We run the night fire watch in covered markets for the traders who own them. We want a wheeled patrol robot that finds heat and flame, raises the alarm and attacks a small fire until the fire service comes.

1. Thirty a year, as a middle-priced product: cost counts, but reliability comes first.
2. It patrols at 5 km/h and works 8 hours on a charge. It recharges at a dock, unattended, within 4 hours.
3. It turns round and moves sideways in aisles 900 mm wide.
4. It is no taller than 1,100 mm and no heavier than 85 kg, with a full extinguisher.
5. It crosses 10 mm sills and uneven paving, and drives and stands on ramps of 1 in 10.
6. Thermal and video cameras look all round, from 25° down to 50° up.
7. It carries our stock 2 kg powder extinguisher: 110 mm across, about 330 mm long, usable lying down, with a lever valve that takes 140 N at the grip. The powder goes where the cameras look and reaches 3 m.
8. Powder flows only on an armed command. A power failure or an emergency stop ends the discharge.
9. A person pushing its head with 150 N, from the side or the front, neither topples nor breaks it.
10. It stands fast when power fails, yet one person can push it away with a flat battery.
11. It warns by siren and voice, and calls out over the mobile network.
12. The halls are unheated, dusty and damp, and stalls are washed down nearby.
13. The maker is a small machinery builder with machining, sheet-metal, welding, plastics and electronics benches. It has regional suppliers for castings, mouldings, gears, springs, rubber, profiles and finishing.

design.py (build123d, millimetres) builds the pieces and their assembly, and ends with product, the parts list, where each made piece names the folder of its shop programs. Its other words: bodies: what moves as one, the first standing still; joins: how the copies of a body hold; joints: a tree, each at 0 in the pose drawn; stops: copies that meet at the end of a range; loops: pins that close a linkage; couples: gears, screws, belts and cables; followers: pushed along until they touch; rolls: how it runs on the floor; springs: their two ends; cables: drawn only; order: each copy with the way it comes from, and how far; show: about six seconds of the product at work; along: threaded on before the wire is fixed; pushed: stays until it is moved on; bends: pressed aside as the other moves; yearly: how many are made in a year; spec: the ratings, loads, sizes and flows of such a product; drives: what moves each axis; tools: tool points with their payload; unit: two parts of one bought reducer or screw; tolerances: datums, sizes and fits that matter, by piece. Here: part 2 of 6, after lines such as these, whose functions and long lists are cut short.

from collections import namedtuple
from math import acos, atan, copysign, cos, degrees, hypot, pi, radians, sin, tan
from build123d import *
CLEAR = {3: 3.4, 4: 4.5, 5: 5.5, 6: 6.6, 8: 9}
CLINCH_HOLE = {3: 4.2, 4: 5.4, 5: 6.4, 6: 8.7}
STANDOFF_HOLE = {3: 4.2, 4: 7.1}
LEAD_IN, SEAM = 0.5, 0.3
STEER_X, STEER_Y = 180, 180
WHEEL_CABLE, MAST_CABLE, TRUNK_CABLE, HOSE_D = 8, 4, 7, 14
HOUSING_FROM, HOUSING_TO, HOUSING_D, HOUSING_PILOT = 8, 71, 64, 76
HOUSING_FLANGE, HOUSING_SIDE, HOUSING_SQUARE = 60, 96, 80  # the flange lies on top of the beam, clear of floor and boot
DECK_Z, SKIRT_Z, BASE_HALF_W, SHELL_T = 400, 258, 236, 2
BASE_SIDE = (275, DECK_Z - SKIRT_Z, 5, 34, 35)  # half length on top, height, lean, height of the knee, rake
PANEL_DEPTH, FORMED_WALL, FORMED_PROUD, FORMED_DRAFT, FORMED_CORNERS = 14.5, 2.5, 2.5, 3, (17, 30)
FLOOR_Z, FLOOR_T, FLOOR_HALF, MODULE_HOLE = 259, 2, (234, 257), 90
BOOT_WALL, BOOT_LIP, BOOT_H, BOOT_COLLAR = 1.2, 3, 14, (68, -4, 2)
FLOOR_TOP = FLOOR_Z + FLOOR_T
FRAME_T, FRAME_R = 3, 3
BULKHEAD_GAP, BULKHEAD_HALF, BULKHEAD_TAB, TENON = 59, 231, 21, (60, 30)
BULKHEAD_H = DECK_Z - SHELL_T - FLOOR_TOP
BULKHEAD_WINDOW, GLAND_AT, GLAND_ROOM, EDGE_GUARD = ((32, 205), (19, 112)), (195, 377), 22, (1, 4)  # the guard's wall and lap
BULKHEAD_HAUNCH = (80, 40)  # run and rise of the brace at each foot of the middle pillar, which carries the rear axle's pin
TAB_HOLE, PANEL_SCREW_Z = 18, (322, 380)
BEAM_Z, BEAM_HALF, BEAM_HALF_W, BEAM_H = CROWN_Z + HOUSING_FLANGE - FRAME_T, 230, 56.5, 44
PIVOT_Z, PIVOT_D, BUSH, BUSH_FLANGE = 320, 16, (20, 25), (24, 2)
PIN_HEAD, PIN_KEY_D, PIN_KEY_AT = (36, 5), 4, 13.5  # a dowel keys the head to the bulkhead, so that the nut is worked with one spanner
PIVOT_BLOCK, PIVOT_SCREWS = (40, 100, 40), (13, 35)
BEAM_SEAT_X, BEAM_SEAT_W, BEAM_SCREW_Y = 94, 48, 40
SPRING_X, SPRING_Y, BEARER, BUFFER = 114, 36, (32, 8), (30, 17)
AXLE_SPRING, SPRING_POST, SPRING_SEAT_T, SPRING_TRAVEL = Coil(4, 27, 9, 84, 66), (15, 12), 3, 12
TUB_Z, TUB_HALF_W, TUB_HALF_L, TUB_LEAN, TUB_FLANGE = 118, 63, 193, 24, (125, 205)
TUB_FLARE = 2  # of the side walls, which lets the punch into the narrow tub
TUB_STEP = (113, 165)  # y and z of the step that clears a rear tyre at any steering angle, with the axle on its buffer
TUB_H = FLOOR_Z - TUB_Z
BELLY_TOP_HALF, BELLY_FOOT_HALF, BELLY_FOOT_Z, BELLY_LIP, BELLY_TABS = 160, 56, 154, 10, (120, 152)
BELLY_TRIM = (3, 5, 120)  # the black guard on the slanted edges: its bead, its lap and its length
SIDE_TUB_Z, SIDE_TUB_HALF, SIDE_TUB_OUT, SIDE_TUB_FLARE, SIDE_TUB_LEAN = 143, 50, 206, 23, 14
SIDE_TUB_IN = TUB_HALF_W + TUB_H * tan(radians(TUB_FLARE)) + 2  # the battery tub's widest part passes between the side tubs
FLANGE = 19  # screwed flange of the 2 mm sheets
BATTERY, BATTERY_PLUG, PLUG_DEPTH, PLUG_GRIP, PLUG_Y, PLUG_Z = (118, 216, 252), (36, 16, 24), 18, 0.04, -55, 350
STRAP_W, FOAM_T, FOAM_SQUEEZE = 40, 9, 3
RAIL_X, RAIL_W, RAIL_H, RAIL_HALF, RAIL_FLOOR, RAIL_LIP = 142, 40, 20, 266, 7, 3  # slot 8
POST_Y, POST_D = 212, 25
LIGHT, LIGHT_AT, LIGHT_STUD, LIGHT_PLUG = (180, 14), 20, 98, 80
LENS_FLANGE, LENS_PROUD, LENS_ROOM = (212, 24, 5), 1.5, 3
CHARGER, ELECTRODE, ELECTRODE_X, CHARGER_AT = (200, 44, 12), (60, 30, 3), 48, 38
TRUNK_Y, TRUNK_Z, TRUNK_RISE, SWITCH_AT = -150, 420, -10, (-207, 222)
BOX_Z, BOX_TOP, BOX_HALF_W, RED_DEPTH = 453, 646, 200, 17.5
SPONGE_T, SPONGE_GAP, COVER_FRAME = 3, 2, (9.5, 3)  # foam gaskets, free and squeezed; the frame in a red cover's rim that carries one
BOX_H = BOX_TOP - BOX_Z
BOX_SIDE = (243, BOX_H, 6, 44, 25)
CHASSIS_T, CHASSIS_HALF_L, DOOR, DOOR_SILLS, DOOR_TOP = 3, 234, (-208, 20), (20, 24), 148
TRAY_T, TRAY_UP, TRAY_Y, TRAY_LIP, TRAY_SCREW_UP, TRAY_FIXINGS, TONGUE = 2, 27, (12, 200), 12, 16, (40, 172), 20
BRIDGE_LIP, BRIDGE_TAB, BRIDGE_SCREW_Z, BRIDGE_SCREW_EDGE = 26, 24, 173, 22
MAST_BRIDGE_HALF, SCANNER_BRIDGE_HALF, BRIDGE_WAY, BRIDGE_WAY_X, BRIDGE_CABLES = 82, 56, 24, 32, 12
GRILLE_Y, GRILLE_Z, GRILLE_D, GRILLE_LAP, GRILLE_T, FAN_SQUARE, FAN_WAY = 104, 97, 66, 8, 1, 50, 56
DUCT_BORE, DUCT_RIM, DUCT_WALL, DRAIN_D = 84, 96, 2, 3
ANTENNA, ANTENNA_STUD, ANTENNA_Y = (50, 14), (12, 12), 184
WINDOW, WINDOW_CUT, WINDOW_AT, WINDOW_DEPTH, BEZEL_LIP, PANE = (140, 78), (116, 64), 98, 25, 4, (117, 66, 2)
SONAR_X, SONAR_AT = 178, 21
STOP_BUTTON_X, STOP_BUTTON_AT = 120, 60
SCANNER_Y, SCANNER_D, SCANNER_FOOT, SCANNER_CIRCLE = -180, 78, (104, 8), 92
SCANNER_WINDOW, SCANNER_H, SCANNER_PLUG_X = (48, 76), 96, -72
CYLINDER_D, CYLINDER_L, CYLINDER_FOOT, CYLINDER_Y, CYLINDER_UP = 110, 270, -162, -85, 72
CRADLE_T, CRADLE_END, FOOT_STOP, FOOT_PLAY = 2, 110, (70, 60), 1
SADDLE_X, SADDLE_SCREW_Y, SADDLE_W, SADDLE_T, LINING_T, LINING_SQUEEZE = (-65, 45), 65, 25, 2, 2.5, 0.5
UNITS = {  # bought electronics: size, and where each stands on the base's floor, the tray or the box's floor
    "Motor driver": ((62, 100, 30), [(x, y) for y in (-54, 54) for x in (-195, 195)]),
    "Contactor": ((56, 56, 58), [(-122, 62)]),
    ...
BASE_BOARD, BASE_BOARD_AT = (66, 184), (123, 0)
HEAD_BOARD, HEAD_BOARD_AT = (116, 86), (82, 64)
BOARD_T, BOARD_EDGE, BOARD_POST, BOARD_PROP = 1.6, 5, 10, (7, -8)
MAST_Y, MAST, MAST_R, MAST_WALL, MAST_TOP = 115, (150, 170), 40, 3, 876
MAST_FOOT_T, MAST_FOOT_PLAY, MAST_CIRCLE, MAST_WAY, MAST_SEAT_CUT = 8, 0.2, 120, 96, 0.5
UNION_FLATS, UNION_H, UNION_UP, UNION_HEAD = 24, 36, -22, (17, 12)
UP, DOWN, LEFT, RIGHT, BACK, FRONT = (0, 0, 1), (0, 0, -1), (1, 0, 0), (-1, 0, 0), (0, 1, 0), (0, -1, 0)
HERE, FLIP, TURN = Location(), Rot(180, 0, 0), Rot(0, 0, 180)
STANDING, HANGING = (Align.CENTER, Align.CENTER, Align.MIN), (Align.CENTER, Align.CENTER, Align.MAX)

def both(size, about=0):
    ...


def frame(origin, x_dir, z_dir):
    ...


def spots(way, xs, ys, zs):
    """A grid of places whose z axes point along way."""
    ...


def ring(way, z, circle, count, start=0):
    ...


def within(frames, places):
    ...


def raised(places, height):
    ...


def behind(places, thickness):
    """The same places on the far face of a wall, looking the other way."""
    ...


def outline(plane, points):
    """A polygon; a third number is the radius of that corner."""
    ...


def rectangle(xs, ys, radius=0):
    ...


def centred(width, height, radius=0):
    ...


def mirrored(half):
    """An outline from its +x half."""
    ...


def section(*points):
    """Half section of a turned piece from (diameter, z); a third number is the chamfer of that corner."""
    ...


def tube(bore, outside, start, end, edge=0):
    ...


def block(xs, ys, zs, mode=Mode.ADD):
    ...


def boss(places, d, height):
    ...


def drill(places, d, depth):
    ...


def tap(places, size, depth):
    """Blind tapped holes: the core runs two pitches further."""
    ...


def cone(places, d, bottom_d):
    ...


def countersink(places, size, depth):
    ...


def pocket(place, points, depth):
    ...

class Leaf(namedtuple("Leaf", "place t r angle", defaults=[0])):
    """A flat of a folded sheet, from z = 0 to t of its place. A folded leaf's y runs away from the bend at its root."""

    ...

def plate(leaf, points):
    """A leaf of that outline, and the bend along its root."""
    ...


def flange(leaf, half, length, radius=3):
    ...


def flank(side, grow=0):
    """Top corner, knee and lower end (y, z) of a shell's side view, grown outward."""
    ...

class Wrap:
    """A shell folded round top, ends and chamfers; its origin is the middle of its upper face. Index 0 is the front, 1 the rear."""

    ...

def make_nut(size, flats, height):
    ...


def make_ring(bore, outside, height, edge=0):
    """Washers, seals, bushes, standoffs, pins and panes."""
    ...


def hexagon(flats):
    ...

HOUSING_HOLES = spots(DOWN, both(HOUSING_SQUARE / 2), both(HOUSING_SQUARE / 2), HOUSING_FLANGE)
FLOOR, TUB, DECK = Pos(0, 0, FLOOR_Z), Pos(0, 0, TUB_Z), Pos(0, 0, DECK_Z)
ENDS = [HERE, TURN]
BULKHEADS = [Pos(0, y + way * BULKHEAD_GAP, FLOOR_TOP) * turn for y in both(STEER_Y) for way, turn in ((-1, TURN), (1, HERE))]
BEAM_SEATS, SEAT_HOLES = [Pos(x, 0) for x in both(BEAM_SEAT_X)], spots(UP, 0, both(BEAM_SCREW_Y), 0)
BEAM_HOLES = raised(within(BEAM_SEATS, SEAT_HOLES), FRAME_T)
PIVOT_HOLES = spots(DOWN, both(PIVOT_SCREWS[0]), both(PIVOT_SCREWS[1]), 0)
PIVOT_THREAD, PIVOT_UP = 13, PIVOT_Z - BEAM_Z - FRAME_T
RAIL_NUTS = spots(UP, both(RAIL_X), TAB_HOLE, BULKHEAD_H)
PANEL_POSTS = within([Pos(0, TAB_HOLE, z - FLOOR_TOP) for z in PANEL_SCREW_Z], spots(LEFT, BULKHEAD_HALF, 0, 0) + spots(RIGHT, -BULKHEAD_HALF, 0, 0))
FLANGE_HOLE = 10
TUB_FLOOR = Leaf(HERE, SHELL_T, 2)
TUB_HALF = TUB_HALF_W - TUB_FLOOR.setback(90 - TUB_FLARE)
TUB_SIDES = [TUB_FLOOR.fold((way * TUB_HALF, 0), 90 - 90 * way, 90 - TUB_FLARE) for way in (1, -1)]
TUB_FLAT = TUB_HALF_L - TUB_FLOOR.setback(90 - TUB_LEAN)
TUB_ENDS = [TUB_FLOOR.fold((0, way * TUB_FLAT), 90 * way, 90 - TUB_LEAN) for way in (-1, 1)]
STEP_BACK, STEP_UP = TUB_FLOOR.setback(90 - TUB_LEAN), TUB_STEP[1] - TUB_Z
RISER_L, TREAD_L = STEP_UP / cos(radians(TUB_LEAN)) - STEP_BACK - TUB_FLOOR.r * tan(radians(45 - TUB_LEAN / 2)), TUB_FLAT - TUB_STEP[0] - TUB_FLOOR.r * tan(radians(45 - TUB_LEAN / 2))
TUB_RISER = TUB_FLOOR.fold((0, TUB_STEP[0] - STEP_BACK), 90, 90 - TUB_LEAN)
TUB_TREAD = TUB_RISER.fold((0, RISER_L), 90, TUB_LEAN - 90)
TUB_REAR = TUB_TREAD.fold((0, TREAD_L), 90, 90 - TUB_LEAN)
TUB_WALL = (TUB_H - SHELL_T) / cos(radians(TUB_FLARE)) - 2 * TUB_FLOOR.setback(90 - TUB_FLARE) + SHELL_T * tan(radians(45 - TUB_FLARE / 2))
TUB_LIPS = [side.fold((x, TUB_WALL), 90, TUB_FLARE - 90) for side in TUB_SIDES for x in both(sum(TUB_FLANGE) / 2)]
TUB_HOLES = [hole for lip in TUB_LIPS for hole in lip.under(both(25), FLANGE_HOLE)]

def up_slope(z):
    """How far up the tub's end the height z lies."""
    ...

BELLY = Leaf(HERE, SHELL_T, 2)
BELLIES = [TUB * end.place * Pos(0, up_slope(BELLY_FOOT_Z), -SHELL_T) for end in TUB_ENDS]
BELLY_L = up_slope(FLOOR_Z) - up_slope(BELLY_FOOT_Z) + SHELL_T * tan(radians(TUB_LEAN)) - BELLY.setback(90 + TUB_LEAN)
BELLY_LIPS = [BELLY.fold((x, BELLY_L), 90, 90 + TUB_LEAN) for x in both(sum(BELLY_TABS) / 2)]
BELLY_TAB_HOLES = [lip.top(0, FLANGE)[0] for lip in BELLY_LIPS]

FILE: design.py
BELLY_HOLES = BELLY.under(both(48), 52)
BELLY_EDGE = Vector(BELLY_TOP_HALF - BELLY_FOOT_HALF, BELLY_L)
BELLY_EDGES = within([Pos(0, 0, SHELL_T / 2) * turn for turn in (HERE, Rot(0, 180, 0))], frame((BELLY_TOP_HALF, BELLY_L, 0), -BELLY_EDGE, UP) * Pos(7, 0))

SIDE_FLOOR = Leaf(HERE, SHELL_T, 2)
SIDE_TUBS = within(ENDS, Pos(SIDE_TUB_IN, 0, SIDE_TUB_Z))
SIDE_FLAT = (SIDE_TUB_OUT - SIDE_TUB_IN - SIDE_FLOOR.setback(90 - SIDE_TUB_LEAN), SIDE_TUB_HALF - SIDE_FLOOR.setback(90 - SIDE_TUB_FLARE))
SIDE_WALLS = [SIDE_FLOOR.fold((SIDE_FLAT[0] / 2, way * SIDE_FLAT[1]), 90 * way, 90 - SIDE_TUB_FLARE) for way in (-1, 1)]
SIDE_WALL = (FLOOR_Z - SIDE_TUB_Z - SHELL_T) / cos(radians(SIDE_TUB_FLARE)) - 2 * SIDE_FLOOR.setback(90 - SIDE_TUB_FLARE) + SHELL_T * tan(radians(45 - SIDE_TUB_FLARE / 2))
SIDE_LIPS = [wall.fold((way * 12, SIDE_WALL), 90, SIDE_TUB_FLARE - 90) for wall, way in zip(SIDE_WALLS, (-1, 1))]
SIDE_HOLES = [hole for lip in SIDE_LIPS for hole in lip.under(both(45), FLANGE_HOLE - 1)]

STRAP_TOP = Leaf(HERE, SHELL_T, 2)
STRAP = Pos(0, 0, TUB_Z + SHELL_T + BATTERY[2] + FOAM_T - FOAM_SQUEEZE)
STRAP_LEG = STRAP.position.Z - FLOOR_TOP - 2 * STRAP_TOP.r - SHELL_T
STRAP_HALF = BATTERY[0] / 2 - 1
STRAP_LEGS = [STRAP_TOP.fold((way * STRAP_HALF, 0), 90 - 90 * way, -90) for way in (1, -1)]
STRAP_FEET = [leg.fold((0, STRAP_LEG), 90, 90) for leg in STRAP_LEGS]
STRAP_HOLES = [foot.top(0, FLANGE_HOLE)[0] for foot in STRAP_FEET]

UNDER_FLOOR = within(TUB, TUB_HOLES) + within(SIDE_TUBS, SIDE_HOLES) + within(BELLIES, BELLY_TAB_HOLES)
FLOOR_NUTS = behind(UNDER_FLOOR, SHELL_T + FLOOR_T) + behind(within(STRAP, STRAP_HOLES), SHELL_T + FLOOR_T)
BEARERS, BEARER_HOLES = spots(UP, both(SPRING_X), STEER_Y, FLOOR_TOP), spots(UP, 0, (0, SPRING_Y), BEARER[1])
BUFFERS, SPRING_POSTS = (within(BEARERS, hole) for hole in BEARER_HOLES)
POST_STEP, POST_FLATS, POST_RELIEF, WASHER_M8 = BEAM_Z + FRAME_T - FLOOR_TOP - BEARER[1], (13, 8, 18), (6.2, 2), (8.4, 16, 1.6)
POST_SHOULDER = POST_STEP + AXLE_SPRING.fitted_length + 2 * SPRING_SEAT_T
POST_TOP = POST_SHOULDER + AXLE_SPRING.free_length - AXLE_SPRING.fitted_length + 6  # the nut starts on its thread with the spring still free
GLAND_HOLES = spots(BACK, both(GLAND_AT[0]), FRAME_T, GLAND_AT[1] - FLOOR_TOP)
BASE_UNITS, TRAY_UNITS, BOX_UNITS = list(UNITS)[:4], list(UNITS)[4:-1], list(UNITS)[-1:]


def unit_places(name, z):
    return [Pos(x, y, z) for x, y in UNITS[name][1]]


def unit_holes(name):
    length, width, _ = UNITS[name][0]
    corners = spots(DOWN, both(length / 2 - 7), both(width / 2 - min(12, width / 4)), 0)
    return corners if length * width > 8000 else corners[::3]


def unit_screws(names, z, thickness):
    return [hole for name in names for hole in raised(within(unit_places(name, z), unit_holes(name)), thickness)]


def board_holes(size, z=BOARD_T):
    return spots(UP, both(size[0] / 2 - BOARD_EDGE), both(size[1] / 2 - BOARD_EDGE), z) + spots(UP, *BOARD_PROP, z)


def make_floor():
    local = FLOOR.inverse()
    with BuildPart() as floor:
        extrude(outline(Plane.XY, rectangle(both(FLOOR_HALF[0]), both(FLOOR_HALF[1]), 5)), FLOOR_T)
        pocket(Pos(0, 0, FLOOR_T), centred(BATTERY[0] + 2, BATTERY[1] + 3, 3), FLOOR_T)
        drill(spots(UP, both(STEER_X), both(STEER_Y), FLOOR_T), MODULE_HOLE, FLOOR_T)
        for place in within(local, within(BULKHEADS, spots(UP, both(TENON[0]), FRAME_T / 2, 0))):
            pocket(place, centred(TENON[1] + 0.2, FRAME_T + 0.2), FLOOR_T)
        drill(within(local, FLOOR_NUTS), CLINCH_HOLE[4], FLOOR_T)
        drill(raised(within(local, BUFFERS + SPRING_POSTS), -BEARER[1]), CLEAR[8], FLOOR_T)
        drill(unit_screws(BASE_UNITS, FLOOR_T, FLOOR_T), CLEAR[4], FLOOR_T)
        drill(within(Pos(*BASE_BOARD_AT), board_holes(BASE_BOARD, FLOOR_T)), STANDOFF_HOLE[3], FLOOR_T)
    return floor.part


def make_boot():  # shuts the floor round a steering housing, and rolls as the rear axle rocks
    wall, grip, rim, fold = BOOT_WALL, HOUSING_D - 0.6, MODULE_HOLE + 2 * BOOT_LIP, MODULE_HOLE - 2 * BOOT_WALL
    collar, low, high = BOOT_COLLAR
    with BuildPart() as boot:
        revolve(section((grip, low), (collar, low), (collar, BOOT_H - wall, 2.3), (fold - 2 * wall, BOOT_H - wall, 2.3), (fold - 2 * wall, -wall), (rim, -wall), (rim, 0), (MODULE_HOLE, 0),
                        (MODULE_HOLE, FLOOR_T), (rim, FLOOR_T), (rim, FLOOR_T + wall), (fold, FLOOR_T + wall), (fold, BOOT_H, 3), (collar - 2 * wall, BOOT_H, 3), (collar - 2 * wall, high), (grip, high)), Axis.Z)
    return boot.part


def make_boot_clamp():  # its ear is pinched shut
    collar, low, high = BOOT_COLLAR
    with BuildPart() as clamp:
        revolve(tube(collar - 0.3, collar + 0.9, low + 0.5, high - 0.5), Axis.Z)
        block(both(4), (collar / 2, collar / 2 + 3), (low + 0.5, high - 0.5))
    return clamp.part


def window_outline(grow=0):
    """A bulkhead's window; its upper outer corner stays, for the gland of a wheel's cable."""
    (near, far), (low, high) = ((a - grow, b + grow) for a, b in BULKHEAD_WINDOW)
    x, z = GLAND_AT[0] - GLAND_ROOM + grow, GLAND_AT[1] - FLOOR_TOP - GLAND_ROOM + grow
    (run, rise), r, step_r = BULKHEAD_HAUNCH, 12 + grow, 8
    return [(near, low + rise, r), (near + run, low, r), (far, low, r), (far, z, r), (x, z, step_r - grow), (x, high, step_r + grow), (near, high, r)]


def make_edge_guard():  # lines the window above the beam, where the cables pass
    wall, lap = EDGE_GUARD
    with BuildPart() as guard:
        extrude(outline(Plane.XY, window_outline(lap)), FRAME_T / 2 + wall, both=True)
        extrude(outline(Plane.XY, window_outline(lap)), FRAME_T / 2, both=True, mode=Mode.SUBTRACT)
        extrude(outline(Plane.XY, window_outline()), FRAME_T / 2, both=True)
        extrude(outline(Plane.XY, window_outline(-wall)), FRAME_T / 2 + wall, both=True, mode=Mode.SUBTRACT)
        block((0, BULKHEAD_HALF), (0, PIVOT_Z - FLOOR_TOP), both(FRAME_T), Mode.SUBTRACT)
    return guard.part


def make_cable_gland():  # M16 x 1.5
    with BuildPart() as gland:
        revolve(section((WHEEL_CABLE, -8), (16, -8), (16, 0), (15.2, 0), (15.2, 5.5), (21.2, 5.5), (21.2, 19), (15.2, 25), (WHEEL_CABLE, 25)), Axis.Z)
        add(make_nut(WHEEL_CABLE, 19, 3.5))
    return gland.part


def make_bulkhead():
    web = Leaf(frame((0, 0, 0), RIGHT, BACK), FRAME_T, FRAME_R)
    half, top = BULKHEAD_HALF - web.setback(90), BULKHEAD_H - web.setback(90)
    (near, far), (low, high) = both(TENON[1] / 2, TENON[0]), both(10, 0)
    side_from, side_to = PANEL_SCREW_Z[0] - FLOOR_TOP + low, PANEL_SCREW_Z[1] - FLOOR_TOP + high
    with BuildPart() as bulkhead:
        plate(web, mirrored([(near, 0), (near, -FLOOR_T), (far, -FLOOR_T), (far, 0), (half, 0, 3), (half, top, 1.5)]))
        for way in (1, -1):
            flange(web.fold((way * RAIL_X, top), 90, 90), RAIL_W / 2, BULKHEAD_TAB)
            flange(web.fold((way * half, (side_from + side_to) / 2), 90 - 90 * way, 90), (side_to - side_from) / 2, BULKHEAD_TAB)
            pocket(web.top(0, 0)[0], [(way * x, *rest) for x, *rest in window_outline()], FRAME_T)
        drill(web.top(0, PIVOT_Z - FLOOR_TOP), PIVOT_D + 0.2, FRAME_T)
        drill(web.top(0, PIVOT_Z - FLOOR_TOP - PIN_KEY_AT), PIN_KEY_D + 0.3, FRAME_T)
        drill(GLAND_HOLES, 16.3, FRAME_T)
        drill(RAIL_NUTS, CLINCH_HOLE[5], FRAME_T)
        drill(PANEL_POSTS, STANDOFF_HOLE[4], FRAME_T)
    return bulkhead.part


def make_axle_beam():
    web = Leaf(HERE, FRAME_T, FRAME_R)
    half, high = BEAM_HALF_W - web.setback(90), BEAM_H - web.setback(90)
    with BuildPart() as beam:
        plate(web, rectangle(both(BEAM_HALF), both(half)))
        for way in (1, -1):
            side = web.fold((0, way * half), 90 * way, 90)
            plate(side, mirrored([(BEAM_HALF, 0), (BEAM_HALF, high / 2, 4), (PIVOT_BLOCK[0], high, 30)]))
            drill(side.top(0, PIVOT_Z - BEAM_Z - web.setback(90)), BUSH[0] + 1, FRAME_T)
            pocket(web.top(way * SPRING_X, SPRING_Y)[0], centred(SPRING_POST[0] + 7, SPRING_POST[0] + 2, 8), FRAME_T)
        drill(web.top(both(STEER_X), 0), HOUSING_PILOT + 0.3, FRAME_T)
        drill(within([Pos(x, 0, -HOUSING_FLANGE) for x in both(STEER_X)], HOUSING_HOLES), CLEAR[8], FRAME_T)
        drill(BEAM_HOLES + PIVOT_HOLES, CLEAR[6], FRAME_T)
    return beam.part


def make_beam_seat():  # leads a kerb's knock from the front beam into both bulkheads
    web = Leaf(Pos(0, 0, -FRAME_T), FRAME_T, FRAME_R)
    half = BEAM_SEAT_W / 2 - web.setback(90)
    with BuildPart() as channel:
        plate(web, rectangle(both(half), both(BULKHEAD_GAP)))
        for way in (1, -1):
            flange(web.fold((way * half, 0), 90 - 90 * way, -90), BULKHEAD_GAP, BEAM_Z - FLOOR_TOP - web.setback(90))
        drill(SEAT_HOLES, CLINCH_HOLE[6], FRAME_T)
    return channel.part


PIVOT_SEATS = spots(FRONT, 0, -PIVOT_BLOCK[1] / 2, PIVOT_UP) + spots(BACK, 0, PIVOT_BLOCK[1] / 2, PIVOT_UP)


def make_pivot_block():
    with BuildPart() as pivot:
        extrude(outline(Plane.XY, centred(*PIVOT_BLOCK[:2], 3)), PIVOT_BLOCK[2])
        drill(PIVOT_SEATS[:1], BUSH[0], PIVOT_BLOCK[1])
        cone(PIVOT_SEATS, BUSH[0] + 2 * LEAD_IN, BUSH[0])
        tap(PIVOT_HOLES, 6, PIVOT_THREAD)
    return pivot.part


PIN_GRIP, PIN_THREAD, CENTRE_HOLE = 2 * (BULKHEAD_GAP + FRAME_T), 20, 3
PIN_KEY = spots(DOWN, 0, PIN_KEY_AT, -PIN_HEAD[1])


def centre_hole(end):
    return [(CENTRE_HOLE, end), (0, end - CENTRE_HOLE / 2 / tan(radians(30)))]


def make_pivot_pin():
    d, shoulder, (head_d, head_t) = PIVOT_D - 0.04, PIN_GRIP - 0.2, PIN_HEAD
    end = shoulder + PIN_THREAD
    with BuildPart() as pin:
        revolve(section((0, -head_t), (head_d, -head_t, LEAD_IN), (head_d, 0), (d, 0), (d, shoulder, LEAD_IN), (9.4, shoulder), (9.4, shoulder + 3), (12, shoulder + 3), (12, end, 1), *centre_hole(end)), Axis.Z)
        drill(PIN_KEY, PIN_KEY_D, head_t)
    return pin.part


def make_pivot_bush():  # pressed in through the beam's side; its flange takes the thrust
    (d, length), (flange_d, flange_t) = BUSH, BUSH_FLANGE
    with BuildPart() as bush:
        revolve(section((PIVOT_D, flange_t - length, 0.3), (d + 0.04, flange_t - length, 0.3), (d + 0.04, 0), (flange_d, 0), (flange_d, flange_t, LEAD_IN), (PIVOT_D, flange_t, 0.3)), Axis.Z)
    return bush.part


def make_buffer():
    with BuildPart() as buffer:
        revolve(section((0, -10), (8, -10), (8, 0), (BUFFER[0], 0), BUFFER, (0, BUFFER[1])), Axis.Z)
    return buffer.part


def make_spring_bearer():  # leads the forces of spring and buffer into both rear bulkheads
    with BuildPart() as bearer:
        extrude(outline(Plane.XY, centred(BEARER[0], 2 * BULKHEAD_GAP, 3)), BEARER[1])
        drill(BEARER_HOLES, 8, BEARER[1])
    return bearer.part


def make_spring_post():  # M8 at both ends
    foot, guide, (relief_d, relief_l), (flats, *flat_span) = SPRING_POST[0], SPRING_POST[1] - 0.1, POST_RELIEF, POST_FLATS
    with BuildPart() as post:
        revolve(section((0, -BEARER[1]), (8, -BEARER[1], 0.8), (8, -relief_l), (relief_d, -relief_l), (relief_d, 0), (foot, 0, 0.3), (foot, POST_STEP), (guide, POST_STEP), (guide, POST_SHOULDER, 0.3),
                        (relief_d, POST_SHOULDER), (relief_d, POST_SHOULDER + relief_l), (8, POST_SHOULDER + relief_l), (8, POST_TOP, 0.8), *centre_hole(POST_TOP)), Axis.Z)
        for way in (1, -1):
            block((way * flats / 2, way * foot), both(foot), flat_span, Mode.SUBTRACT)
    return post.part


def make_spring_seat():  # the spigots of two seats meet before the spring is solid
    spigot, length = AXLE_SPRING.outer - 2 * AXLE_SPRING.wire - 1, SPRING_SEAT_T + (AXLE_SPRING.fitted_length - SPRING_TRAVEL) / 2
    with BuildPart() as spring_seat:
        revolve(section((SPRING_POST[1], 0, LEAD_IN), (AXLE_SPRING.outer, 0, LEAD_IN), (AXLE_SPRING.outer, SPRING_SEAT_T), (spigot, SPRING_SEAT_T), (spigot, length, 1), (SPRING_POST[1], length, LEAD_IN)), Axis.Z)
    return spring_seat.part


def make_coil(spring):
    return make_ring(spring.outer - 2 * spring.wire, spring.outer, spring.fitted_length)


def make_axle_spring():
    return make_coil(AXLE_SPRING)


def make_battery_tub():
    half, lean, rise = TUB_HALF, tan(radians(TUB_LEAN)), STEP_UP - TUB_FLOOR.setback(90)
    wide = lambda up: half + 1.5 + up * tan(radians(TUB_FLARE))
    floor_to, foot = TUB_STEP[0] - STEP_BACK, TUB_HALF_L - SEAM
    top = foot + (TUB_WALL + 4) * lean
    cheek = [(-TUB_FLAT, 0), (floor_to, 0), (TUB_STEP[0] + 8 * lean, 4), (TUB_STEP[0] + STEP_UP * lean, rise, 3), (foot + STEP_UP * lean, rise), (top, TUB_WALL), (-top, TUB_WALL), (-foot - 8 * lean, 4)]
    with BuildPart() as tub:
        plate(TUB_FLOOR, rectangle(both(half), (-TUB_FLAT, floor_to)))
        for side, way in zip(TUB_SIDES, (-1, 1)):
            plate(side, [(way * y, *rest) for y, *rest in cheek])
        for lip in TUB_LIPS:
            flange(lip, (TUB_FLANGE[1] - TUB_FLANGE[0]) / 2, FLANGE)
        for leaf, up in ((TUB_ENDS[0], 0), (TUB_REAR, STEP_UP)):
            plate(leaf, mirrored([(half, 0), (wide(up), 4), (wide(TUB_H - 8), up_slope(FLOOR_Z - 3 - up))]))
        for leaf, length, up in ((TUB_RISER, RISER_L, 0), (TUB_TREAD, TREAD_L, STEP_UP - 8)):
            plate(leaf, mirrored([(half, 0), (wide(up), 4), (wide(STEP_UP - 8), length - 4), (half, length)]))
        drill(TUB_HOLES, CLEAR[4], SHELL_T)
        drill(raised(within(TUB.inverse(), within(BELLIES, BELLY_HOLES)), -SHELL_T), CLINCH_HOLE[4], SHELL_T)
    return tub.part


def make_belly_cover():
    with BuildPart() as cover:
        plate(BELLY, mirrored([(BELLY_FOOT_HALF, 0), (BELLY_TOP_HALF, BELLY_L)]))
        flange(BELLY.fold((0, 0), -90, -TUB_LEAN), BELLY_FOOT_HALF, BELLY_LIP)
        for lip in BELLY_LIPS:
            flange(lip, (BELLY_TABS[1] - BELLY_TABS[0]) / 2, FLANGE + 8)
        drill(BELLY_HOLES + BELLY_TAB_HOLES, CLEAR[4], SHELL_T)
    return cover.part


def make_belly_trim():
    (bead, lap, length), half = BELLY_TRIM, SHELL_T / 2 + 1
    with BuildPart() as trim:
        extrude(outline(Plane.YZ, [(-lap, -half), (bead, -half, 1.5), (bead, half, 1.5), (-lap, half)]), length)
        block((0, length), (-lap, 0), both(SHELL_T / 2), Mode.SUBTRACT)
    return trim.part


def make_side_tub():
    lean, flare, half = radians(SIDE_TUB_LEAN), radians(SIDE_TUB_FLARE), SIDE_FLAT[0] / 2
    end_l, rise = (FLOOR_Z - SIDE_TUB_Z - 5) / cos(lean), SIDE_WALL * cos(flare)
    with BuildPart() as tub:
        plate(SIDE_FLOOR, rectangle((0, SIDE_FLAT[0]), both(SIDE_FLAT[1])))
        for wall, lip, way in zip(SIDE_WALLS, SIDE_LIPS, (-1, 1)):
            plate(wall, [(-way * half, 0), (way * half, 0), (way * (half + 4), 4), (way * (half + 3 + rise * tan(lean)), SIDE_WALL), (-way * half, SIDE_WALL)])
            flange(lip, half - 12, FLANGE - 2)
        plate(SIDE_FLOOR.fold((SIDE_FLAT[0], 0), 0, 90 - SIDE_TUB_LEAN), mirrored([(SIDE_FLAT[1], 0), (SIDE_FLAT[1] + 1 + end_l * cos(lean) * tan(flare), end_l)]))
        drill(SIDE_HOLES, CLEAR[4], SHELL_T)
    return tub.part


def make_battery_strap():
    with BuildPart() as strap:
        plate(STRAP_TOP, centred(2 * STRAP_HALF, STRAP_W))
        for leg, foot in zip(STRAP_LEGS, STRAP_FEET):
            plate(leg, rectangle(both(STRAP_W / 2), (0, STRAP_LEG)))
            flange(foot, STRAP_W / 2, FLANGE - 1)
        drill(STRAP_HOLES, CLEAR[4], SHELL_T)
    return strap.part


def make_pad(size):
    """Foam and filter mats, and the sensor pane."""
    with BuildPart() as pad:
        extrude(outline(Plane.XY, centred(*size[:2], 3)), size[2])
    return pad.part


# Either side panel opens on a plug that pulls off by hand: the load's on the right, the charger's on the left.
# To change the battery, stand the wheels on 100 mm blocks, take off the belly covers, lower the tub 150 mm on a trolley jack (eight screws) and roll it out to the front
BATTERY_SOCKETS = [spots(way, way[0] * BATTERY[0] / 2, PLUG_Y, PLUG_Z - TUB_Z - SHELL_T)[0] for way in (RIGHT, LEFT)]


def make_battery():
    with BuildPart() as battery:
        Box(*BATTERY, align=STANDING)
        fillet(battery.edges(), 4)
        for socket in BATTERY_SOCKETS:
            pocket(socket, centred(BATTERY_PLUG[0] - 4, BATTERY_PLUG[1] - 4, 2), PLUG_DEPTH)
    return battery.part


def make_battery_plug():
    width, height, length = BATTERY_PLUG
    with BuildPart() as plug:
        extrude(outline(Plane.XY, centred(width, height, 2)), length)
        extrude(outline(Plane.XY, centred(width - 4, height - 4 + PLUG_GRIP, 2)), 1 - PLUG_DEPTH)
    return plug.part


def make_unit(name):
    """A bought box of electronics: tapped below, with two socket strips on top and ribs on the larger ones."""
    length, width, height = UNITS[name][0]
    with BuildPart() as unit:
        extrude(outline(Plane.XY, centred(length, width, 2)), height)
        drill(unit_holes(name), 4, 9)
        if length * width > 4000:
            with Locations((0, 0, height)), GridLocations(8, 1, int(length / 8) - 1, 1):
                Box(4, width - 44, 5, align=HANGING, mode=Mode.SUBTRACT)
        for y in both(width / 2 - 8):
            pocket(Pos(0, y, height), centred(length - 8, 8), 3)
    return unit.part


def make_board(size, holes):
    with BuildPart() as board:
        extrude(outline(Plane.XY, centred(*size, 2)), BOARD_T)
        drill(holes, 3.2, BOARD_T)
    return board.part


def make_base_board():
    return make_board(BASE_BOARD, board_holes(BASE_BOARD))


def make_head_board():
    return make_board(HEAD_BOARD, board_holes(HEAD_BOARD))


# ================================================================ skin of the base
BASE_WRAP = Wrap(BASE_SIDE, BASE_HALF_W)
LIGHTS = [chamfer_leaf.under(0, LIGHT_AT)[0] for chamfer_leaf in BASE_WRAP.chamfers]
LIGHT_STUDS = spots(UP, both(LIGHT_STUD), 0, 0)
RAIL_SCREWS = raised(within(BULKHEADS, RAIL_NUTS), SHELL_T + RAIL_FLOOR)
RAIL_HOLES = spots(UP, 0, [p.position.Y for p in RAIL_SCREWS[::2]], RAIL_H)
RAIL_SLOT, RAIL_CAVITY, RAIL_CHAMBER = 8.2, 16, ((10.5, 17.5), (2.5, 17.5))
CHARGER_PLACE = BASE_WRAP.ends[1].top(0, CHARGER_AT)[0]
CHARGER_HOLES = spots(UP, both(CHARGER[0] / 2 - 9), 0, CHARGER[2])
ELECTRODES = spots(UP, both(ELECTRODE_X), 0, CHARGER[2] - 2)
ELECTRODE_HOLES, ELECTRODE_BED = spots(UP, both(20), 0, ELECTRODE[2]), (ELECTRODE[0] + 0.4, ELECTRODE[1] + 0.4, 4.2)
SOCKET_PLACE = BASE_WRAP.ends[1].top(150, CHARGER_AT)[0]
SOCKET_HOLES = spots(UP, both(19), 0, 0)
TRUNK_HOLES = spots(UP, both(19), TRUNK_Y, 0)

def make_base_shell():
    with BuildPart() as shell:
        BASE_WRAP.build()
        for light in LIGHTS:
            pocket(light, centred(LIGHT[0] + 0.6, LIGHT[1] + 0.6, 5.3), SHELL_T)
        drill(within(LIGHTS, LIGHT_STUDS), 3, SHELL_T)
        drill(raised(within(DECK.inverse(), RAIL_SCREWS), -RAIL_FLOOR), CLEAR[5], SHELL_T)
        drill(spots(UP, *SWITCH_AT, 0), 16.2, SHELL_T)
        drill(spots(UP, 0, TRUNK_Y, 0) + [SOCKET_PLACE], 24, SHELL_T)
        drill(TRUNK_HOLES + within(SOCKET_PLACE, SOCKET_HOLES) + raised(within(CHARGER_PLACE, CHARGER_HOLES), -CHARGER[2]), CLINCH_HOLE[4], SHELL_T)
        drill(within(CHARGER_PLACE, spots(UP, both(ELECTRODE_X), 0, 0)), 26, SHELL_T)
    return shell.part


def formed_body(side, depth, edge, inset=0):
    """A vacuum-formed cover's outside or, less inset, its room."""
    top, knee, end = flank(side, FORMED_PROUD - inset)
    small, large = (r - inset for r in FORMED_CORNERS)
    with BuildPart() as body:
        extrude(outline(Plane.XY, mirrored([(*end, small), (*knee, large), (*top, small)])), depth - inset, taper=FORMED_DRAFT)
        fillet(body.faces().sort_by(Axis.Z)[-1].edges(), edge - inset)
    return body.part


PANEL_FORM, RED_FORM = (BASE_SIDE, PANEL_DEPTH, 7), (BOX_SIDE, RED_DEPTH, 12)
PANEL_HOLES = spots(UP, both(STEER_Y + BULKHEAD_GAP + TAB_HOLE), [z - SKIRT_Z for z in PANEL_SCREW_Z], PANEL_DEPTH)


def make_side_panel():
    with BuildPart() as panel:
        add(formed_body(*PANEL_FORM))
        add(formed_body(*PANEL_FORM, FORMED_WALL), mode=Mode.SUBTRACT)
        drill(PANEL_HOLES, CLEAR[4], FORMED_WALL)
    return panel.part


def rail_section():
    """Outline and chambers of the slot 8 rail."""
    lip = RAIL_H - RAIL_LIP
    half = [(RAIL_W / 2 - 1, 0), (RAIL_W / 2, 1), (RAIL_W / 2, RAIL_H - 1), (RAIL_W / 2 - 1, RAIL_H), (RAIL_SLOT / 2, RAIL_H), (RAIL_SLOT / 2, lip), (RAIL_CAVITY / 2, lip), (RAIL_CAVITY / 2, RAIL_FLOOR)]
    return mirrored(half), [rectangle([way * x for x in RAIL_CHAMBER[0]], RAIL_CHAMBER[1]) for way in (1, -1)]


def make_rail():
    body, chambers = rail_section()
    with BuildPart() as rail:
        extrude(outline(Plane.XZ, body), RAIL_HALF, both=True)
        for chamber in chambers:
            extrude(outline(Plane.XZ, chamber), RAIL_HALF, both=True, mode=Mode.SUBTRACT)
        drill(RAIL_HOLES, CLEAR[5], RAIL_H)
        drill(RAIL_HOLES, 10, RAIL_LIP)
    return rail.part


def make_rail_cap():
    with BuildPart() as cap:
        extrude(outline(Plane.XY, rectangle(both(RAIL_W / 2), (0, RAIL_H), 2)), 3)
        for way in (1, -1):
            block([way * x for x in RAIL_CHAMBER[0]], (RAIL_CHAMBER[1][0] - 0.03, RAIL_CHAMBER[1][1] + 0.03), (-8, 0))
    return cap.part


def make_slot_nut():
    with BuildPart() as nut:
        Box(RAIL_CAVITY - 1, 20, 6, align=HANGING)
        drill([HERE], 6, 6)
    return nut.part


def make_box_post():
    return make_ring(CLEAR[6], POST_D, BOX_Z - DECK_Z - RAIL_H, LEAD_IN)


LIGHT_BOARD, LENS_POCKET = LENS_FLANGE[:2], (LIGHT[0], LENS_FLANGE[1] - 4, 4)


def make_light_lens():
    with BuildPart() as lens:
        extrude(outline(Plane.XY, centred(*LENS_FLANGE[:2], 2)), LENS_FLANGE[2])
        extrude(outline(Plane.XY, centred(*LIGHT, 5)), -SHELL_T - LENS_PROUD)
        pocket(Pos(0, 0, LENS_FLANGE[2]), centred(*LENS_POCKET), LENS_ROOM)
        drill(raised(LIGHT_STUDS, LENS_FLANGE[2]), CLEAR[3], LENS_FLANGE[2])
    return lens.part


def make_light_board():
    return make_board(LIGHT_BOARD, raised(LIGHT_STUDS, BOARD_T))


def make_charging_block():
    with BuildPart() as charger:
        extrude(outline(Plane.XY, centred(*CHARGER[:2], 6)), CHARGER[2])
        for place in raised(ELECTRODES, 2):
            pocket(place, centred(*ELECTRODE_BED), 2)
        drill(ELECTRODES, 12, CHARGER[2])
        drill(raised(within(ELECTRODES, ELECTRODE_HOLES), -ELECTRODE[2]), 3, CHARGER[2])
        drill(CHARGER_HOLES, CLEAR[4], CHARGER[2])
    return charger.part


def make_electrode():
    with BuildPart() as electrode:
        extrude(outline(Plane.XY, centred(*ELECTRODE[:2], 4)), ELECTRODE[2])
        countersink(ELECTRODE_HOLES, 3, ELECTRODE[2])
    return electrode.part


SOCKET_T = 3


def socket_body():
    extrude(outline(Plane.XY, centred(48, 32, 5)), SOCKET_T)
    boss([FLIP], 23.6, 12)
    drill(raised(SOCKET_HOLES, SOCKET_T), CLEAR[4], SOCKET_T)


def make_charging_socket():
    with BuildPart() as socket:
        socket_body()
        boss([HERE], 26, 9)
        drill(spots(UP, 0, 0, 9), 19, 12)
    return socket.part


def make_trunk_plug():
    with BuildPart() as plug:
        socket_body()
        revolve(section((0, 0), (28, 0), (28, 31, 5), (0, 31)), Axis.Z)
        boss(spots(BACK, 0, 0, TRUNK_Z - DECK_Z), 16, 34)
    return plug.part


def make_main_switch():
    with BuildPart() as switch:
        revolve(section((0, -18), (16, -18), (16, 0), (30, 0), (30, 4, 1), (26, 4), (26, 10, 1), (0, 10)), Axis.Z)
        block(both(13), both(3), (10, 17))
    return switch.part


def make_release_button():  # lifts the brakes while it is held, so that the robot can be pushed
    with BuildPart() as button:
        revolve(section((0, -14), (12, -14), (12, 0), (17, 0), (17, 5, 1), (11, 5), (11, 9, 1), (0, 9)), Axis.Z)
    return button.part


# ================================================================ box
BOX, LID = Pos(0, 0, BOX_Z), Pos(0, 0, BOX_TOP)
BOX_FLOOR = BOX_Z + CHASSIS_T
BOX_WRAP = Wrap(BOX_SIDE, BOX_HALF_W + SEAM)
SIDE_FRAMES = within(ENDS, frame((BOX_HALF_W, 0, 0), BACK, LEFT))
RED_POSTS = spots(UP, both(226), (36, 160), 0)
FAN_PLACE, ANTENNA_PLACE = Pos(GRILLE_Y, GRILLE_Z), Pos(ANTENNA_Y, GRILLE_Z)
DUCT_H = RED_DEPTH - FORMED_WALL
COVER_DRAIN = spots(FRONT, GRILLE_Y, -FORMED_PROUD, COVER_FRAME[1] + DRAIN_D / 2)
FAN_HOLES = spots(UP, both(FAN_SQUARE / 2), both(FAN_SQUARE / 2), 0)
BRIDGES = [Pos(0, y, BOX_TOP - SHELL_T) for y in (MAST_Y, SCANNER_Y)]
BRIDGE_HOLES = {half: [p for way in (LEFT, RIGHT) for p in spots(way, way[0] * (BOX_HALF_W - CHASSIS_T), both(half - BRIDGE_SCREW_EDGE), BRIDGE_SCREW_Z - BOX_H + SHELL_T)]
                for half in (MAST_BRIDGE_HALF, SCANNER_BRIDGE_HALF)}
BRIDGE_NUTS = [hole for place, holes in zip(BRIDGES, BRIDGE_HOLES.values()) for hole in within(place, holes)]
TRAY, TRAY_TOP = Pos(0, 0, BOX_Z + TRAY_UP), BOX_Z + TRAY_UP + TRAY_T
TRAY_NUTS = spots(RIGHT, -BOX_HALF_W, TRAY_FIXINGS, TRAY_SCREW_UP)
POST_HOLES = spots(UP, both(RAIL_X), both(POST_Y), CHASSIS_T)
MAST_HOLES = ring(UP, 0, MAST_CIRCLE, 6)
SCANNER_HOLES = ring(UP, 0, SCANNER_CIRCLE, 4, 45)
SCANNER_WAY = spots(UP, SCANNER_PLUG_X, 0, 0)
BEZEL = BOX_WRAP.ends[0].top(0, WINDOW_AT)[0] * TURN
BEZEL_HOLES = spots(UP, both(WINDOW[0] / 2 - 5.5), both(24), 0)
SONARS = [hole for chamfer_leaf in BOX_WRAP.chamfers for hole in chamfer_leaf.top((-SONAR_X, 0, SONAR_X), SONAR_AT)]
STOP_BUTTONS = BOX_WRAP.ends[1].top(both(STOP_BUTTON_X), STOP_BUTTON_AT)
VENT, VENT_AT, VENT_SLOT, GROMMET_HOLE = (100, 90, 5), (-135, 1), (5, 34), 11
BRIDGE_WAYS = spots(UP, both(BRIDGE_WAY_X), 0, 0)
FLOOR_SEAL = (2 * BOX_HALF_W - 12, 3.5, CHASSIS_T)
CRADLE = Pos(0, CYLINDER_Y, BOX_FLOOR)
SADDLES, SADDLE_HOLES = spots(UP, SADDLE_X, 0, CRADLE_T), spots(UP, 0, both(SADDLE_SCREW_Y), 0)
CRADLE_HOLES = within(SADDLES, SADDLE_HOLES) + spots(UP, CYLINDER_FOOT + 22, 0, CRADLE_T) + spots(UP, CRADLE_END - 10, -SADDLE_SCREW_Y, CRADLE_T)


def make_box_chassis():
    floor = Leaf(HERE, CHASSIS_T, 3)
    back = floor.setback(90)
    top, knee, _ = flank(BOX_SIDE, -SHELL_T - 3)
    with BuildPart() as chassis:
        plate(floor, rectangle(both(BOX_HALF_W - back), both(CHASSIS_HALF_L)))
        for way, side, sill in zip((1, -1), SIDE_FRAMES, DOOR_SILLS):
            plate(floor.fold((way * (BOX_HALF_W - back), 0), 90 - 90 * way, 90), mirrored([(CHASSIS_HALF_L, 0), (knee[0], knee[1] - back, 10), (top[0], top[1] - back, 8)]))
            pocket(side, rectangle(DOOR, (sill, DOOR_TOP), 5), CHASSIS_T)
            drill([side * FAN_PLACE], FAN_WAY, CHASSIS_T)
            drill([side * ANTENNA_PLACE], ANTENNA_STUD[0] + 0.3, CHASSIS_T)
            drill(within(side * FAN_PLACE, FAN_HOLES), CLEAR[4], CHASSIS_T)
            drill(within(side, RED_POSTS), STANDOFF_HOLE[4], CHASSIS_T)
        drill(raised(within(BOX.inverse(), BRIDGE_NUTS), CHASSIS_T), CLEAR[4], CHASSIS_T)
        drill(TRAY_NUTS, CLINCH_HOLE[4], CHASSIS_T)
        for slot in spots(LEFT, BOX_HALF_W, TRAY_FIXINGS, TRAY_UP + (TRAY_T + 0.4) / 2):
            pocket(slot, centred(TONGUE + 0.4, TRAY_T + 0.4), CHASSIS_T)
        drill(POST_HOLES, CLEAR[6], CHASSIS_T)
        drill(floor.top(0, TRUNK_RISE), GROMMET_HOLE, CHASSIS_T)
        drill(unit_screws(BOX_UNITS, CHASSIS_T, CHASSIS_T), CLEAR[4], CHASSIS_T)
        drill(raised(within(BOX.inverse() * CRADLE, CRADLE_HOLES), -CRADLE_T), CLINCH_HOLE[6], CHASSIS_T)
        with Locations((*VENT_AT, CHASSIS_T)), GridLocations(2 * VENT_SLOT[0], VENT_SLOT[1] + 8, 9, 2):
            Box(*VENT_SLOT, CHASSIS_T, align=HANGING, mode=Mode.SUBTRACT)
    return chassis.part


def make_tray():  # slides out through the right door with the electronics on it; its tongues rest in the left wall
    floor = Leaf(HERE, TRAY_T, 2)
    (front, rear), near, far = (TRAY_Y[0] + floor.setback(90), TRAY_Y[1] - floor.setback(90)), floor.r - BOX_HALF_W, BOX_HALF_W - CHASSIS_T - 1
    with BuildPart() as tray:
        plate(floor, rectangle((near, far), (front, rear)))
        for y in TRAY_FIXINGS:
            plate(floor, [(far, y - TONGUE / 2), (BOX_HALF_W + 2, y - TONGUE / 2, 2), (BOX_HALF_W + 2, y + TONGUE / 2, 2), (far, y + TONGUE / 2)])
        for y, way in ((front, -90), (rear, 90)):
            flange(floor.fold((0, y), way, 90), far - 8, TRAY_LIP)
        flange(floor.fold((near, (front + rear) / 2), 180, -90), (rear - front) / 2, TRAY_UP - floor.r - COVER_FRAME[0] - 0.5)
        drill(raised(within(Pos(0, 0, -TRAY_UP), TRAY_NUTS), TRAY_T), CLEAR[4], TRAY_T)
        drill(unit_screws(TRAY_UNITS, TRAY_T, TRAY_T), CLEAR[4], TRAY_T)
        drill(within(Pos(*HEAD_BOARD_AT), board_holes(HEAD_BOARD, TRAY_T)), STANDOFF_HOLE[3], TRAY_T)
    return tray.part


def bridge(half):
    """A pan: its end tabs are as wide as the web, and take the lips' load straight into the walls."""
    web = Leaf(Pos(0, 0, -CHASSIS_T), CHASSIS_T, 3)
    length, width = BOX_HALF_W - CHASSIS_T - web.setback(90), half - web.setback(90)
    plate(web, rectangle(both(length), both(width)))
    for way in (1, -1):
        flange(web.fold((way * length, 0), 90 - 90 * way, -90), width - 3, BRIDGE_TAB)
        flange(web.fold((0, way * width), 90 * way, -90), length - 3, BRIDGE_LIP)
    drill(BRIDGE_HOLES[half], CLINCH_HOLE[4], CHASSIS_T)


def make_mast_bridge():
    with BuildPart() as part:
        bridge(MAST_BRIDGE_HALF)
        pocket(HERE, hexagon(UNION_FLATS + 1), CHASSIS_T)  # keeps the rotary union from turning, and lets it float
        drill(BRIDGE_WAYS, BRIDGE_WAY, CHASSIS_T)
        drill(MAST_HOLES, CLINCH_HOLE[6], CHASSIS_T)
    return part.part


def make_scanner_bridge():
    with BuildPart() as part:
        bridge(SCANNER_BRIDGE_HALF)
        for x in both(132):
            pocket(Pos(x, 0), centred(80, 2 * SCANNER_BRIDGE_HALF - 42, 10), CHASSIS_T)
        drill(SCANNER_WAY, 14, CHASSIS_T)
        drill(SCANNER_HOLES, CLINCH_HOLE[4], CHASSIS_T)
    return part.part


def make_box_shell():
    with BuildPart() as shell:
        BOX_WRAP.build()
        drill(spots(UP, 0, MAST_Y, 0), MAST_WAY, SHELL_T)
        drill(within(Pos(0, MAST_Y), MAST_HOLES), CLEAR[6], SHELL_T)
        drill(within(Pos(0, SCANNER_Y), SCANNER_HOLES), CLEAR[4], SHELL_T)
        drill(within(Pos(0, SCANNER_Y), SCANNER_WAY), 14, SHELL_T)
        pocket(BEZEL, centred(*WINDOW_CUT, 4), SHELL_T)
        drill(within(BEZEL, BEZEL_HOLES), CLINCH_HOLE[3], SHELL_T)
        drill(SONARS, 16.2, SHELL_T)
        drill(STOP_BUTTONS, 22.3, SHELL_T)  # IEC 60947-5-1 panel hole
    return shell.part


def make_red_cover():
    with BuildPart() as cover:
        add(formed_body(*RED_FORM))
        add(formed_body(*RED_FORM, FORMED_WALL), mode=Mode.SUBTRACT)
        drill(raised(RED_POSTS, RED_DEPTH), CLEAR[4], FORMED_WALL)
        drill(raised(FAN_PLACE, RED_DEPTH), GRILLE_D, FORMED_WALL)
        drill(COVER_DRAIN, DRAIN_D, FORMED_WALL + 1)
    return cover.part


def cover_band(thickness):
    """A band inside a red cover's rim; it spans the edges of shell and chassis."""
    for inset, mode in ((COVER_FRAME[1] * tan(radians(FORMED_DRAFT)), Mode.ADD), (COVER_FRAME[0], Mode.SUBTRACT)):
        top, knee, end = flank(BOX_SIDE, -inset)
        small, large = (r - FORMED_PROUD - inset for r in FORMED_CORNERS)
        extrude(outline(Plane.XY, mirrored([(*end, small), (*knee, large), (*top, small)])), thickness, mode=mode)


def make_cover_frame():
    with BuildPart() as band:
        cover_band(COVER_FRAME[1])
    return band.part


def make_cover_gasket():
    with BuildPart() as gasket:
        cover_band(SPONGE_T)
    return gasket.part


def make_floor_seal():  # between the chassis' floor and the shell's lower edge, so that the fan draws through the filter
    with BuildPart() as seal:
        Box(*FLOOR_SEAL, align=(Align.CENTER, Align.MIN, Align.MIN))
    return seal.part


def make_grille_duct():  # leads the fan's air, and the speaker's sound, from the wall to the grille
    outside = DUCT_BORE + 2 * DUCT_WALL
    with BuildPart() as duct:
        revolve(section((FAN_WAY, 0), (outside, 0), (outside, DUCT_H - DUCT_WALL), (DUCT_RIM, DUCT_H - DUCT_WALL), (DUCT_RIM, DUCT_H), (DUCT_BORE, DUCT_H), (DUCT_BORE, DUCT_WALL), (FAN_WAY, DUCT_WALL)), Axis.Z)
        drill(raised(FAN_HOLES, DUCT_WALL), CLEAR[4], DUCT_WALL)
        drill(spots(FRONT, 0, -outside / 2, DUCT_WALL + DRAIN_D), DRAIN_D, 2 * DUCT_WALL)
    return duct.part


def make_duct_gasket():
    return make_ring(DUCT_BORE, DUCT_RIM, SPONGE_T)


def make_antenna():  # stands outside the metal box, behind the plastic of a red cover
    (d, height), (stud, length) = ANTENNA, ANTENNA_STUD
    with BuildPart() as antenna:
        revolve(section((0, -length), (stud, -length), (stud, 0), (d, 0), (d, height, 4), (0, height)), Axis.Z)
    return antenna.part


def make_grille():
    with BuildPart() as grille:
        with BuildSketch():
            Circle(GRILLE_D / 2 + GRILLE_LAP)
            Circle(2.5, mode=Mode.SUBTRACT)
            for k in range(1, 5):
                with PolarLocations(7 * k, 6 * k):
                    Circle(2.5, mode=Mode.SUBTRACT)
        extrude(amount=GRILLE_T)
    return grille.part


def make_fan():
    with BuildPart() as fan:
        extrude(outline(Plane.XY, centred(60, 60, 4)), 15)
        drill(spots(UP, 0, 0, 15), 57, 15)
        boss([HERE], 26, 15)
        for angle in (45, 135):
            with Locations(Rot(0, 0, angle)):
                Box(60, 3, 3, align=STANDING)
        drill(raised(FAN_HOLES, 15), 4, 15)
    return fan.part


def make_speaker():
    with BuildPart() as speaker:
        extrude(outline(Plane.XY, centred(64, 64, 6)), 8)
        revolve(section((0, 8), (56, 8), (40, 16), (40, 25), (0, 25)), Axis.Z)
        revolve(section((0, 0), (54, 0), (18, 9), (0, 6)), Axis.Z, mode=Mode.SUBTRACT)
        drill(raised(FAN_HOLES, 8), 4, 8)
    return speaker.part


BEZEL_WALL, BAR_DEPTH, BAR_PLUG = 2.5, 26, 40
CAMERA_GLASS = (90, 12, 5, 2)
BAR_FACES = [(100, 26, 10), (104, 10, 2)]  # depth camera and work lamp
BEZEL_BACK = -WINDOW_DEPTH + BEZEL_WALL
BARS = [Pos(0, 12, BEZEL_BACK), Pos(0, -22, BEZEL_BACK)]
BAR_HOLES = spots(DOWN, both(22.5), 0, 0)


def make_sensor_bezel():
    cup = [size - 0.6 for size in WINDOW_CUT]
    with BuildPart() as bezel:
        extrude(outline(Plane.XY, centred(*WINDOW, 4)), BEZEL_LIP)
        chamfer(bezel.faces().sort_by(Axis.Z)[-1].edges(), 1)
        extrude(outline(Plane.XY, centred(*cup, 4)), -WINDOW_DEPTH)
        pocket(Pos(0, 0, BEZEL_LIP), centred(*[size - 2 * BEZEL_WALL for size in cup], 2), BEZEL_LIP - BEZEL_BACK)
        pocket(Pos(0, 0, BEZEL_LIP), centred(PANE[0] + 1, PANE[1] + 1, 3), PANE[2])
        drill(raised(BEZEL_HOLES, BEZEL_LIP), CLEAR[3], BEZEL_LIP)
        drill(raised(within(BARS, BAR_HOLES), BEZEL_WALL), CLEAR[3], BEZEL_WALL)
        drill(within(BARS, Pos(BAR_PLUG, 0)), 9, BEZEL_WALL)
    return bezel.part


def make_sensor_pane():
    with BuildPart() as pane:
        add(make_pad(PANE))
        for bar, face in zip(BARS, BAR_FACES):
            pocket(Pos(0, bar.position.Y, PANE[2]), centred(*[size + 0.6 for size in face]), PANE[2])
    return pane.part


def make_depth_camera():
    with BuildPart() as camera:
        extrude(outline(Plane.XY, centred(*BAR_FACES[0])), BAR_DEPTH)
        pocket(Pos(0, 0, BAR_DEPTH), centred(*CAMERA_GLASS[:3]), CAMERA_GLASS[3])
        drill(BAR_HOLES, 3, BLIND)
    return camera.part


def make_camera_glass():
    with BuildPart() as glass:
        extrude(outline(Plane.XY.offset(BAR_DEPTH), centred(*CAMERA_GLASS[:3])), -CAMERA_GLASS[3])
        drill(spots(UP, (-35, -12, 35), 0, BAR_DEPTH), 8, 0.5)
    return glass.part


def make_work_lamp():
    with BuildPart() as lamp:
        extrude(outline(Plane.XY, centred(*BAR_FACES[1])), BAR_DEPTH)
        drill(BAR_HOLES, 3, BLIND)
    return lamp.part


def make_sonar():
    with BuildPart() as sonar:
        revolve(section((0, -18), (12, -18), (12, -1), (14, -1), (14, -9), (16, -9), (17, -SHELL_T - 0.1), (16, -SHELL_T - 0.1), (16, 0), (24, 0), (24, 2.5, 1), (15, 2.5), (15, 2), (0, 2)), Axis.Z)
    return sonar.part


def make_stop_button():
    with BuildPart() as button:
        revolve(section((0, -30), (22, -30), (22, 0), (30, 0), (30, 8), (18, 8), (18, 14), (40, 14), (40, 25, 4), (0, 25)), Axis.Z)
    return button.part


def grommet_body(neck):
    rim = neck + 5
    revolve(section((0, -2), (rim, -2), (rim, 0), (neck, 0), (neck, CHASSIS_T), (rim, CHASSIS_T), (rim, CHASSIS_T + 2), (0, CHASSIS_T + 2)), Axis.Z)


def make_grommet():
    with BuildPart() as grommet:
        grommet_body(GROMMET_HOLE)
        Hole(TRUNK_CABLE / 2)
    return grommet.part


def make_bridge_grommet():  # slit, so that it goes round its cables after their plugs have passed; the middle hole of the left one takes the release button's
    with BuildPart() as grommet:
        grommet_body(BRIDGE_WAY + 0.4)
        with PolarLocations(BRIDGE_CABLES / 2, 4):
            Hole(MAST_CABLE / 2)
        Hole(MAST_CABLE / 2)
    return grommet.part


def make_scanner_base():
    foot_d, foot_t = SCANNER_FOOT
    with BuildPart() as base:
        revolve(section((0, 0), (foot_d, 0), (foot_d, foot_t, 1), (SCANNER_D + 5, foot_t), (SCANNER_D + 5, 26), (SCANNER_D, 32), (SCANNER_D, SCANNER_WINDOW[0]), (0, SCANNER_WINDOW[0])), Axis.Z)
        drill(raised(SCANNER_HOLES, foot_t), CLEAR[4], foot_t)
    return base.part


def make_scanner_cap():
    with BuildPart() as cap:
        revolve(tube(0, SCANNER_D, 0, SCANNER_H - SCANNER_WINDOW[1], 1), Axis.Z)
        with Locations((0, 0, SCANNER_H - SCANNER_WINDOW[1])), PolarLocations(SCANNER_D / 2 - 8, 18):
            Box(24, 4, 11, align=HANGING, mode=Mode.SUBTRACT)
    return cap.part


def make_scanner_plug():
    with BuildPart() as plug:
        revolve(section((0, -6), (13.6, -6), (13.6, 0), (22, 0), (22, 24, 4), (0, 24)), Axis.Z)
        boss(spots(LEFT, 0, 0, 16), 13, -SCANNER_PLUG_X - (SCANNER_D + 5) / 2)
    return plug.part
